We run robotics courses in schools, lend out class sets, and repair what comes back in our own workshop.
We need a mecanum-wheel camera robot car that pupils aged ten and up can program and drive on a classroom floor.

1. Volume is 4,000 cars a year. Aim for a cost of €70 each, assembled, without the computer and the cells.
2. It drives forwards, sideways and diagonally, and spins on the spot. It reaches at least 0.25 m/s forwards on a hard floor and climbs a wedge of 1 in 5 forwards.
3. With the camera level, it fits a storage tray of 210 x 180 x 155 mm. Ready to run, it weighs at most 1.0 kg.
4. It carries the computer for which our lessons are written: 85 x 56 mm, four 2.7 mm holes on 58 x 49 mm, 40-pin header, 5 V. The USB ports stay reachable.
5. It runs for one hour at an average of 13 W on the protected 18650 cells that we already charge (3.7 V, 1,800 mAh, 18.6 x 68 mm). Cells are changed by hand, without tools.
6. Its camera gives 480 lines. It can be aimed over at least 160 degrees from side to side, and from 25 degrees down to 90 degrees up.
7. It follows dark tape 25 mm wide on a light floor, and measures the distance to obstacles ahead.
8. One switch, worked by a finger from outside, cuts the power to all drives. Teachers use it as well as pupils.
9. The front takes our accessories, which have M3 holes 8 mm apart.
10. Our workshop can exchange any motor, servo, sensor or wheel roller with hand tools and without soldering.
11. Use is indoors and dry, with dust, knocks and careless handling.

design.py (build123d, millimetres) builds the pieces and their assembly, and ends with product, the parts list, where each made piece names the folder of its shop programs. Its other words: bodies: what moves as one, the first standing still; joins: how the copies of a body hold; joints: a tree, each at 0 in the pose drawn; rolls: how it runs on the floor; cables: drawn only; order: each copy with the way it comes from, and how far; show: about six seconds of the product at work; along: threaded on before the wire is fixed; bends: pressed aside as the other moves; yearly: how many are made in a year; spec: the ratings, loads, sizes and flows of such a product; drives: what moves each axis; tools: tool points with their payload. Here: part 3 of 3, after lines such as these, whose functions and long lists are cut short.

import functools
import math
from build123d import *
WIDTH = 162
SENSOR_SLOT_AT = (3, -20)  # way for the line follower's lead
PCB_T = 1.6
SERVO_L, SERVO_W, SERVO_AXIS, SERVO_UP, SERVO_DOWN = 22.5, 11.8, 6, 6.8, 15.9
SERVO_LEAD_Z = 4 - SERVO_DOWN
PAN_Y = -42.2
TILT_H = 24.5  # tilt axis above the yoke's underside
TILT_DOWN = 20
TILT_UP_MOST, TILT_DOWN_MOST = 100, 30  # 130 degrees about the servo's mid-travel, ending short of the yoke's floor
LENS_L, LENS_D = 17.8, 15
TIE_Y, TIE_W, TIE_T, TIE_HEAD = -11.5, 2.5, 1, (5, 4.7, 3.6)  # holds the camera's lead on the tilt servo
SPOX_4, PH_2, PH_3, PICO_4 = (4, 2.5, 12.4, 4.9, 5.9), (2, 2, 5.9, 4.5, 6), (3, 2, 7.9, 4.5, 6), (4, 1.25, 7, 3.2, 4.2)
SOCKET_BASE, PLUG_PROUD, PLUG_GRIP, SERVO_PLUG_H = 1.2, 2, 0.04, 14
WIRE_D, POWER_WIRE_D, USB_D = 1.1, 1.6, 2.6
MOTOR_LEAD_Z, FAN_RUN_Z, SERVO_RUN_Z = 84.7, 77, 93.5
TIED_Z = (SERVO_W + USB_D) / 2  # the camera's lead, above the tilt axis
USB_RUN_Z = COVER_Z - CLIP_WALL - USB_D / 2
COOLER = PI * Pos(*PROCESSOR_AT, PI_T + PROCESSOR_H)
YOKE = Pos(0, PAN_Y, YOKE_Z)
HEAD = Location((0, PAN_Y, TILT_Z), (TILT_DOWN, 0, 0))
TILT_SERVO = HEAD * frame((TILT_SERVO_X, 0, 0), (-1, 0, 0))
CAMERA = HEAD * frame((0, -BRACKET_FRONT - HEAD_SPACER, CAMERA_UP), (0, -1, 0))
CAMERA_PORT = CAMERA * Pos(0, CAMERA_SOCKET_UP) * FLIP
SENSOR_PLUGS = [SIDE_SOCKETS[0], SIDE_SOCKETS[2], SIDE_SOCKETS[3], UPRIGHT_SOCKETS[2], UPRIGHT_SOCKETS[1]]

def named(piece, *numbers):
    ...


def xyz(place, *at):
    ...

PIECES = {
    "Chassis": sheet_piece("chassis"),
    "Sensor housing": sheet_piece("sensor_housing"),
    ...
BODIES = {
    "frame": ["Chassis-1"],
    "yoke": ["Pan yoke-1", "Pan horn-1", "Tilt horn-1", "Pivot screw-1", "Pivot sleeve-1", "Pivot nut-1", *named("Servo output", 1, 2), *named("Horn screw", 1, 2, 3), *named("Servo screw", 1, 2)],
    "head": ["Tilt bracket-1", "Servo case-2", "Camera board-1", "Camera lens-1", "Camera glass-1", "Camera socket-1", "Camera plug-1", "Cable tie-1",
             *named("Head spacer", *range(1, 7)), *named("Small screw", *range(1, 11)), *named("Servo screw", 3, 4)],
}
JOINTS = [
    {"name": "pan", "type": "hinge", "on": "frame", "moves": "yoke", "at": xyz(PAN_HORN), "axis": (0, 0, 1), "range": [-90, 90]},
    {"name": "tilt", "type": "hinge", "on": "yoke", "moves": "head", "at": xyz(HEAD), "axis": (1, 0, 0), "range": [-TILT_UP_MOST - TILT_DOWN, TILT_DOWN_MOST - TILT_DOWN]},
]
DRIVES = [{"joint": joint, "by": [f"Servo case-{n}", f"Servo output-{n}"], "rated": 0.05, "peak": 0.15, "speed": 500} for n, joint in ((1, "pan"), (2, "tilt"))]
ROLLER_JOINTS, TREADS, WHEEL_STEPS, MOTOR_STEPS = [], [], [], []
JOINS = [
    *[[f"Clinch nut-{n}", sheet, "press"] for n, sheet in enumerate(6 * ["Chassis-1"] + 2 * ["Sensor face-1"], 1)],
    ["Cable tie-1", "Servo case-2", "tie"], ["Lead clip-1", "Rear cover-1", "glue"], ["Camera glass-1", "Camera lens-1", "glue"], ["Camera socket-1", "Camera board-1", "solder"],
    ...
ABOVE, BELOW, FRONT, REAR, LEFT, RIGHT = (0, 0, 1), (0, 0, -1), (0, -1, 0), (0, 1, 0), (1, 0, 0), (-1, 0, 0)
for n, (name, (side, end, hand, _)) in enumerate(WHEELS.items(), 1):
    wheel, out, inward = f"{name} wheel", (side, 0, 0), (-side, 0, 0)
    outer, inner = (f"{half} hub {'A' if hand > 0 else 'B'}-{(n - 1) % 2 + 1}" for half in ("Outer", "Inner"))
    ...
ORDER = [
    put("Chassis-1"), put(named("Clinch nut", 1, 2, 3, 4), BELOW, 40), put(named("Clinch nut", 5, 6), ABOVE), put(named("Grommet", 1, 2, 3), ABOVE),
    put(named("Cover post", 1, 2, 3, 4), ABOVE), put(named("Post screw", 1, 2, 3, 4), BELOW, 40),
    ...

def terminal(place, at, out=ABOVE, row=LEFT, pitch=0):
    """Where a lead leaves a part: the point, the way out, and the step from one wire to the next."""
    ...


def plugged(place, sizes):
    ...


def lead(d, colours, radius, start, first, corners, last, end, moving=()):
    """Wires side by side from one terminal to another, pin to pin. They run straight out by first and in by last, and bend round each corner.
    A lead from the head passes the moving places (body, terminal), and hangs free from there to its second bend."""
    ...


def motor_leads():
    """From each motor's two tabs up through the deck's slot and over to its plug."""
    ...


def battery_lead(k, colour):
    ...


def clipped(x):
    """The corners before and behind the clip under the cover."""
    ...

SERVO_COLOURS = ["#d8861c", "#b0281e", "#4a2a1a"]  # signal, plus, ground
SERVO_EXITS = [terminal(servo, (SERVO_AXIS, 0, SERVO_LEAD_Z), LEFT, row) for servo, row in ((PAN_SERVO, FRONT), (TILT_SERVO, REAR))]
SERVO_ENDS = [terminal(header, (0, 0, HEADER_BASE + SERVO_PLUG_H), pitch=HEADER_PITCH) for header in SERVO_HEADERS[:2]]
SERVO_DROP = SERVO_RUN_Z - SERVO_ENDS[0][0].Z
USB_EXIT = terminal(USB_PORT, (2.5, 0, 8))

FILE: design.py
# Rails, all on the expansion board:
#   7.4 V: two protected cells in series, by the battery lead, the power plug, a 5 A fuse, a transistor that blocks reversed cells, and the slide switch;
#     1.8 A in use, and 4.2 A with every drive stalled on flat cells (6.4 V: motors 1.6 A at the most, converter 2.6 A); the bus-servo ports behind a resettable 1.1 A fuse
#   5 V, 4 A: step-down converter from 7.4 V; the computer and camera (1.2 A, by an ideal diode and the 40-pin header),
#     the servos behind a resettable 2.6 A fuse, and the sensors and fan behind a resettable 1.1 A fuse
#   3.3 V, 0.1 A: linear regulator from 5 V; the microcontroller
# Four gear motors, 1 A stalled each: an H-bridge each on 7.4 V, pulsed down to 6 V; two wires each to a 2-pin plug.
#   The bridges chop at 1 A for one motor and at 0.4 A each for all four; the microcontroller reads each current and ends a stall.
# Pan and tilt servos, 0.7 A stalled each, with their own potentiometers: timer outputs of the microcontroller; three wires each
# Ultrasonic module and line follower: 5 V, dropped to 4.3 V on each board so that it reads the computer's 3.3 V I2C bus; the same 200 mm lead of four wires each
# Camera: the computer's USB. Fan: 5 V and ground of a 4-pin port, two wires.
# The slide switch cuts all drives, also while the computer runs on its own USB-C supply, which the ideal diode keeps off the board.
CABLES = [
    *motor_leads(),
    *battery_lead(1, "red"), *battery_lead(-1, "black"),
    # The sensors' spare lengths lie folded in the housing, on both sides of the pan servo
    *lead(WIRE_D, ["black"] * 4, 6.5, plugged(SENSOR_PLUGS[2], SPOX_4), 26.5, [(3.6, SENSOR_SLOT_AT[1], 61), (19, -38, 54.5), (20, -70.5, 54.5), (19, -70.5, 74), (20, -42, 72)], 18, plugged(SENSOR_PLUGS[0], SPOX_4)),  # line follower
    *lead(WIRE_D, ["black"] * 4, 6.5, plugged(SENSOR_PLUGS[3], SPOX_4), 5, [(-11, -53, 66), (-11, -12, 64), (-21, -12, 53.5), (-20, -65.5, 54), (-19, -65.5, 73), (-21, -42, 73)], 18, plugged(SENSOR_PLUGS[1], SPOX_4)),  # ultrasonic module
    *lead(WIRE_D, SERVO_COLOURS, 6, SERVO_EXITS[0], 6.2, [(-2, PAN_Y - 12.2, 55), (-2, -30, 55), (-2, 0, 84), (10, 40, SERVO_RUN_Z)], SERVO_DROP, SERVO_ENDS[0]),  # pan servo
    # The head's two leads swing with the yoke, drop to the housing's roof and lie there in a loop, which pays out as the head pans.
    # The clip under the cover ends their free length of about 170; the worst pose needs 100
    *lead(WIRE_D, SERVO_COLOURS, 6, SERVO_EXITS[1], 6, [(4, -8, 86), (-15, -31, 86), (-19, -45, 85.5), (-33, -41, 85.5), (-31, -12, 89), *clipped(-2.6), (-14, 53, SERVO_RUN_Z)], SERVO_DROP, SERVO_ENDS[1],
          [("head", terminal(TILT_SERVO, (SERVO_AXIS + 2, 0, SERVO_LEAD_Z), LEFT)), ("yoke", terminal(YOKE, (4, 28, TILT_H - 8), (0, 1, -0.6)))]),  # tilt servo
    *lead(USB_D, ["black"], 8.5, plugged(CAMERA_PORT, PICO_4), 7, [(-3, -7, 81.5), (-14, -39, 81.5), (-31, -35, 81.5), (-26, -10, 84), *clipped(1.6), (8, 54, USB_RUN_Z)], USB_RUN_Z - USB_EXIT[0].Z, USB_EXIT,
          [("head", terminal(HEAD, (0, TIE_Y, TIED_Z), REAR)), ("head", terminal(HEAD, (0, SERVO_AXIS - 1, TIED_Z), REAR)), ("yoke", terminal(YOKE, (-1, 29, TILT_H - 7), (0, 1, -0.7)))]),  # camera
    *lead(WIRE_D, ["black", "red"], 4.5, terminal(COOLER, (26, 0, 2.5), LEFT, REAR), 12.5, [(-4.5, 66.5, FAN_RUN_Z), (-1, 24, FAN_RUN_Z)], 7.5, terminal(SENSOR_PLUGS[4], (SPOX_4[1], 0, SPOX_4[4] + PLUG_PROUD), pitch=SPOX_4[1])),  # fan
]


product = {
    "name": "Mecanum-wheel camera robot car",
    "yearly": 4000,
    "pieces": PIECES,
    "bodies": BODIES,
    "joins": JOINS,
    "bends": [["Cell contacts-1", cell] for cell in named("Cell", 1, 2)],
    "joints": JOINTS + ROLLER_JOINTS,
    "drives": DRIVES,
    "rolls": {"along": FRONT, "wheels": TREADS},  # it also drives sideways and spins, by turning its wheels against each other
    "tools": [{"on": "Camera lens-1", "at": xyz(CAMERA, 0, 0, PCB_T + LENS_L), "payload_kg": 0}],  # the head carries nothing but its own camera
    "cables": CABLES,
    "order": ORDER,
    "show": [
        {"move": {"roll": 200, "tilt": TILT_DOWN_MOST - TILT_DOWN}, "seconds": 1.5},
        {"move": {"pan": 80, "tilt": -30}, "seconds": 1},
        {"move": {"pan": -80}, "seconds": 1.5},
        {"move": {"pan": 0, "tilt": -90}, "seconds": 1},
        {"move": {"roll": 0, "tilt": 0}, "seconds": 1.5},
    ],
    "spec": {"size": [WIDTH, 187, None], "grams": 800, "volts": 7.4, "watts": 13, "run_hours": 1},
}
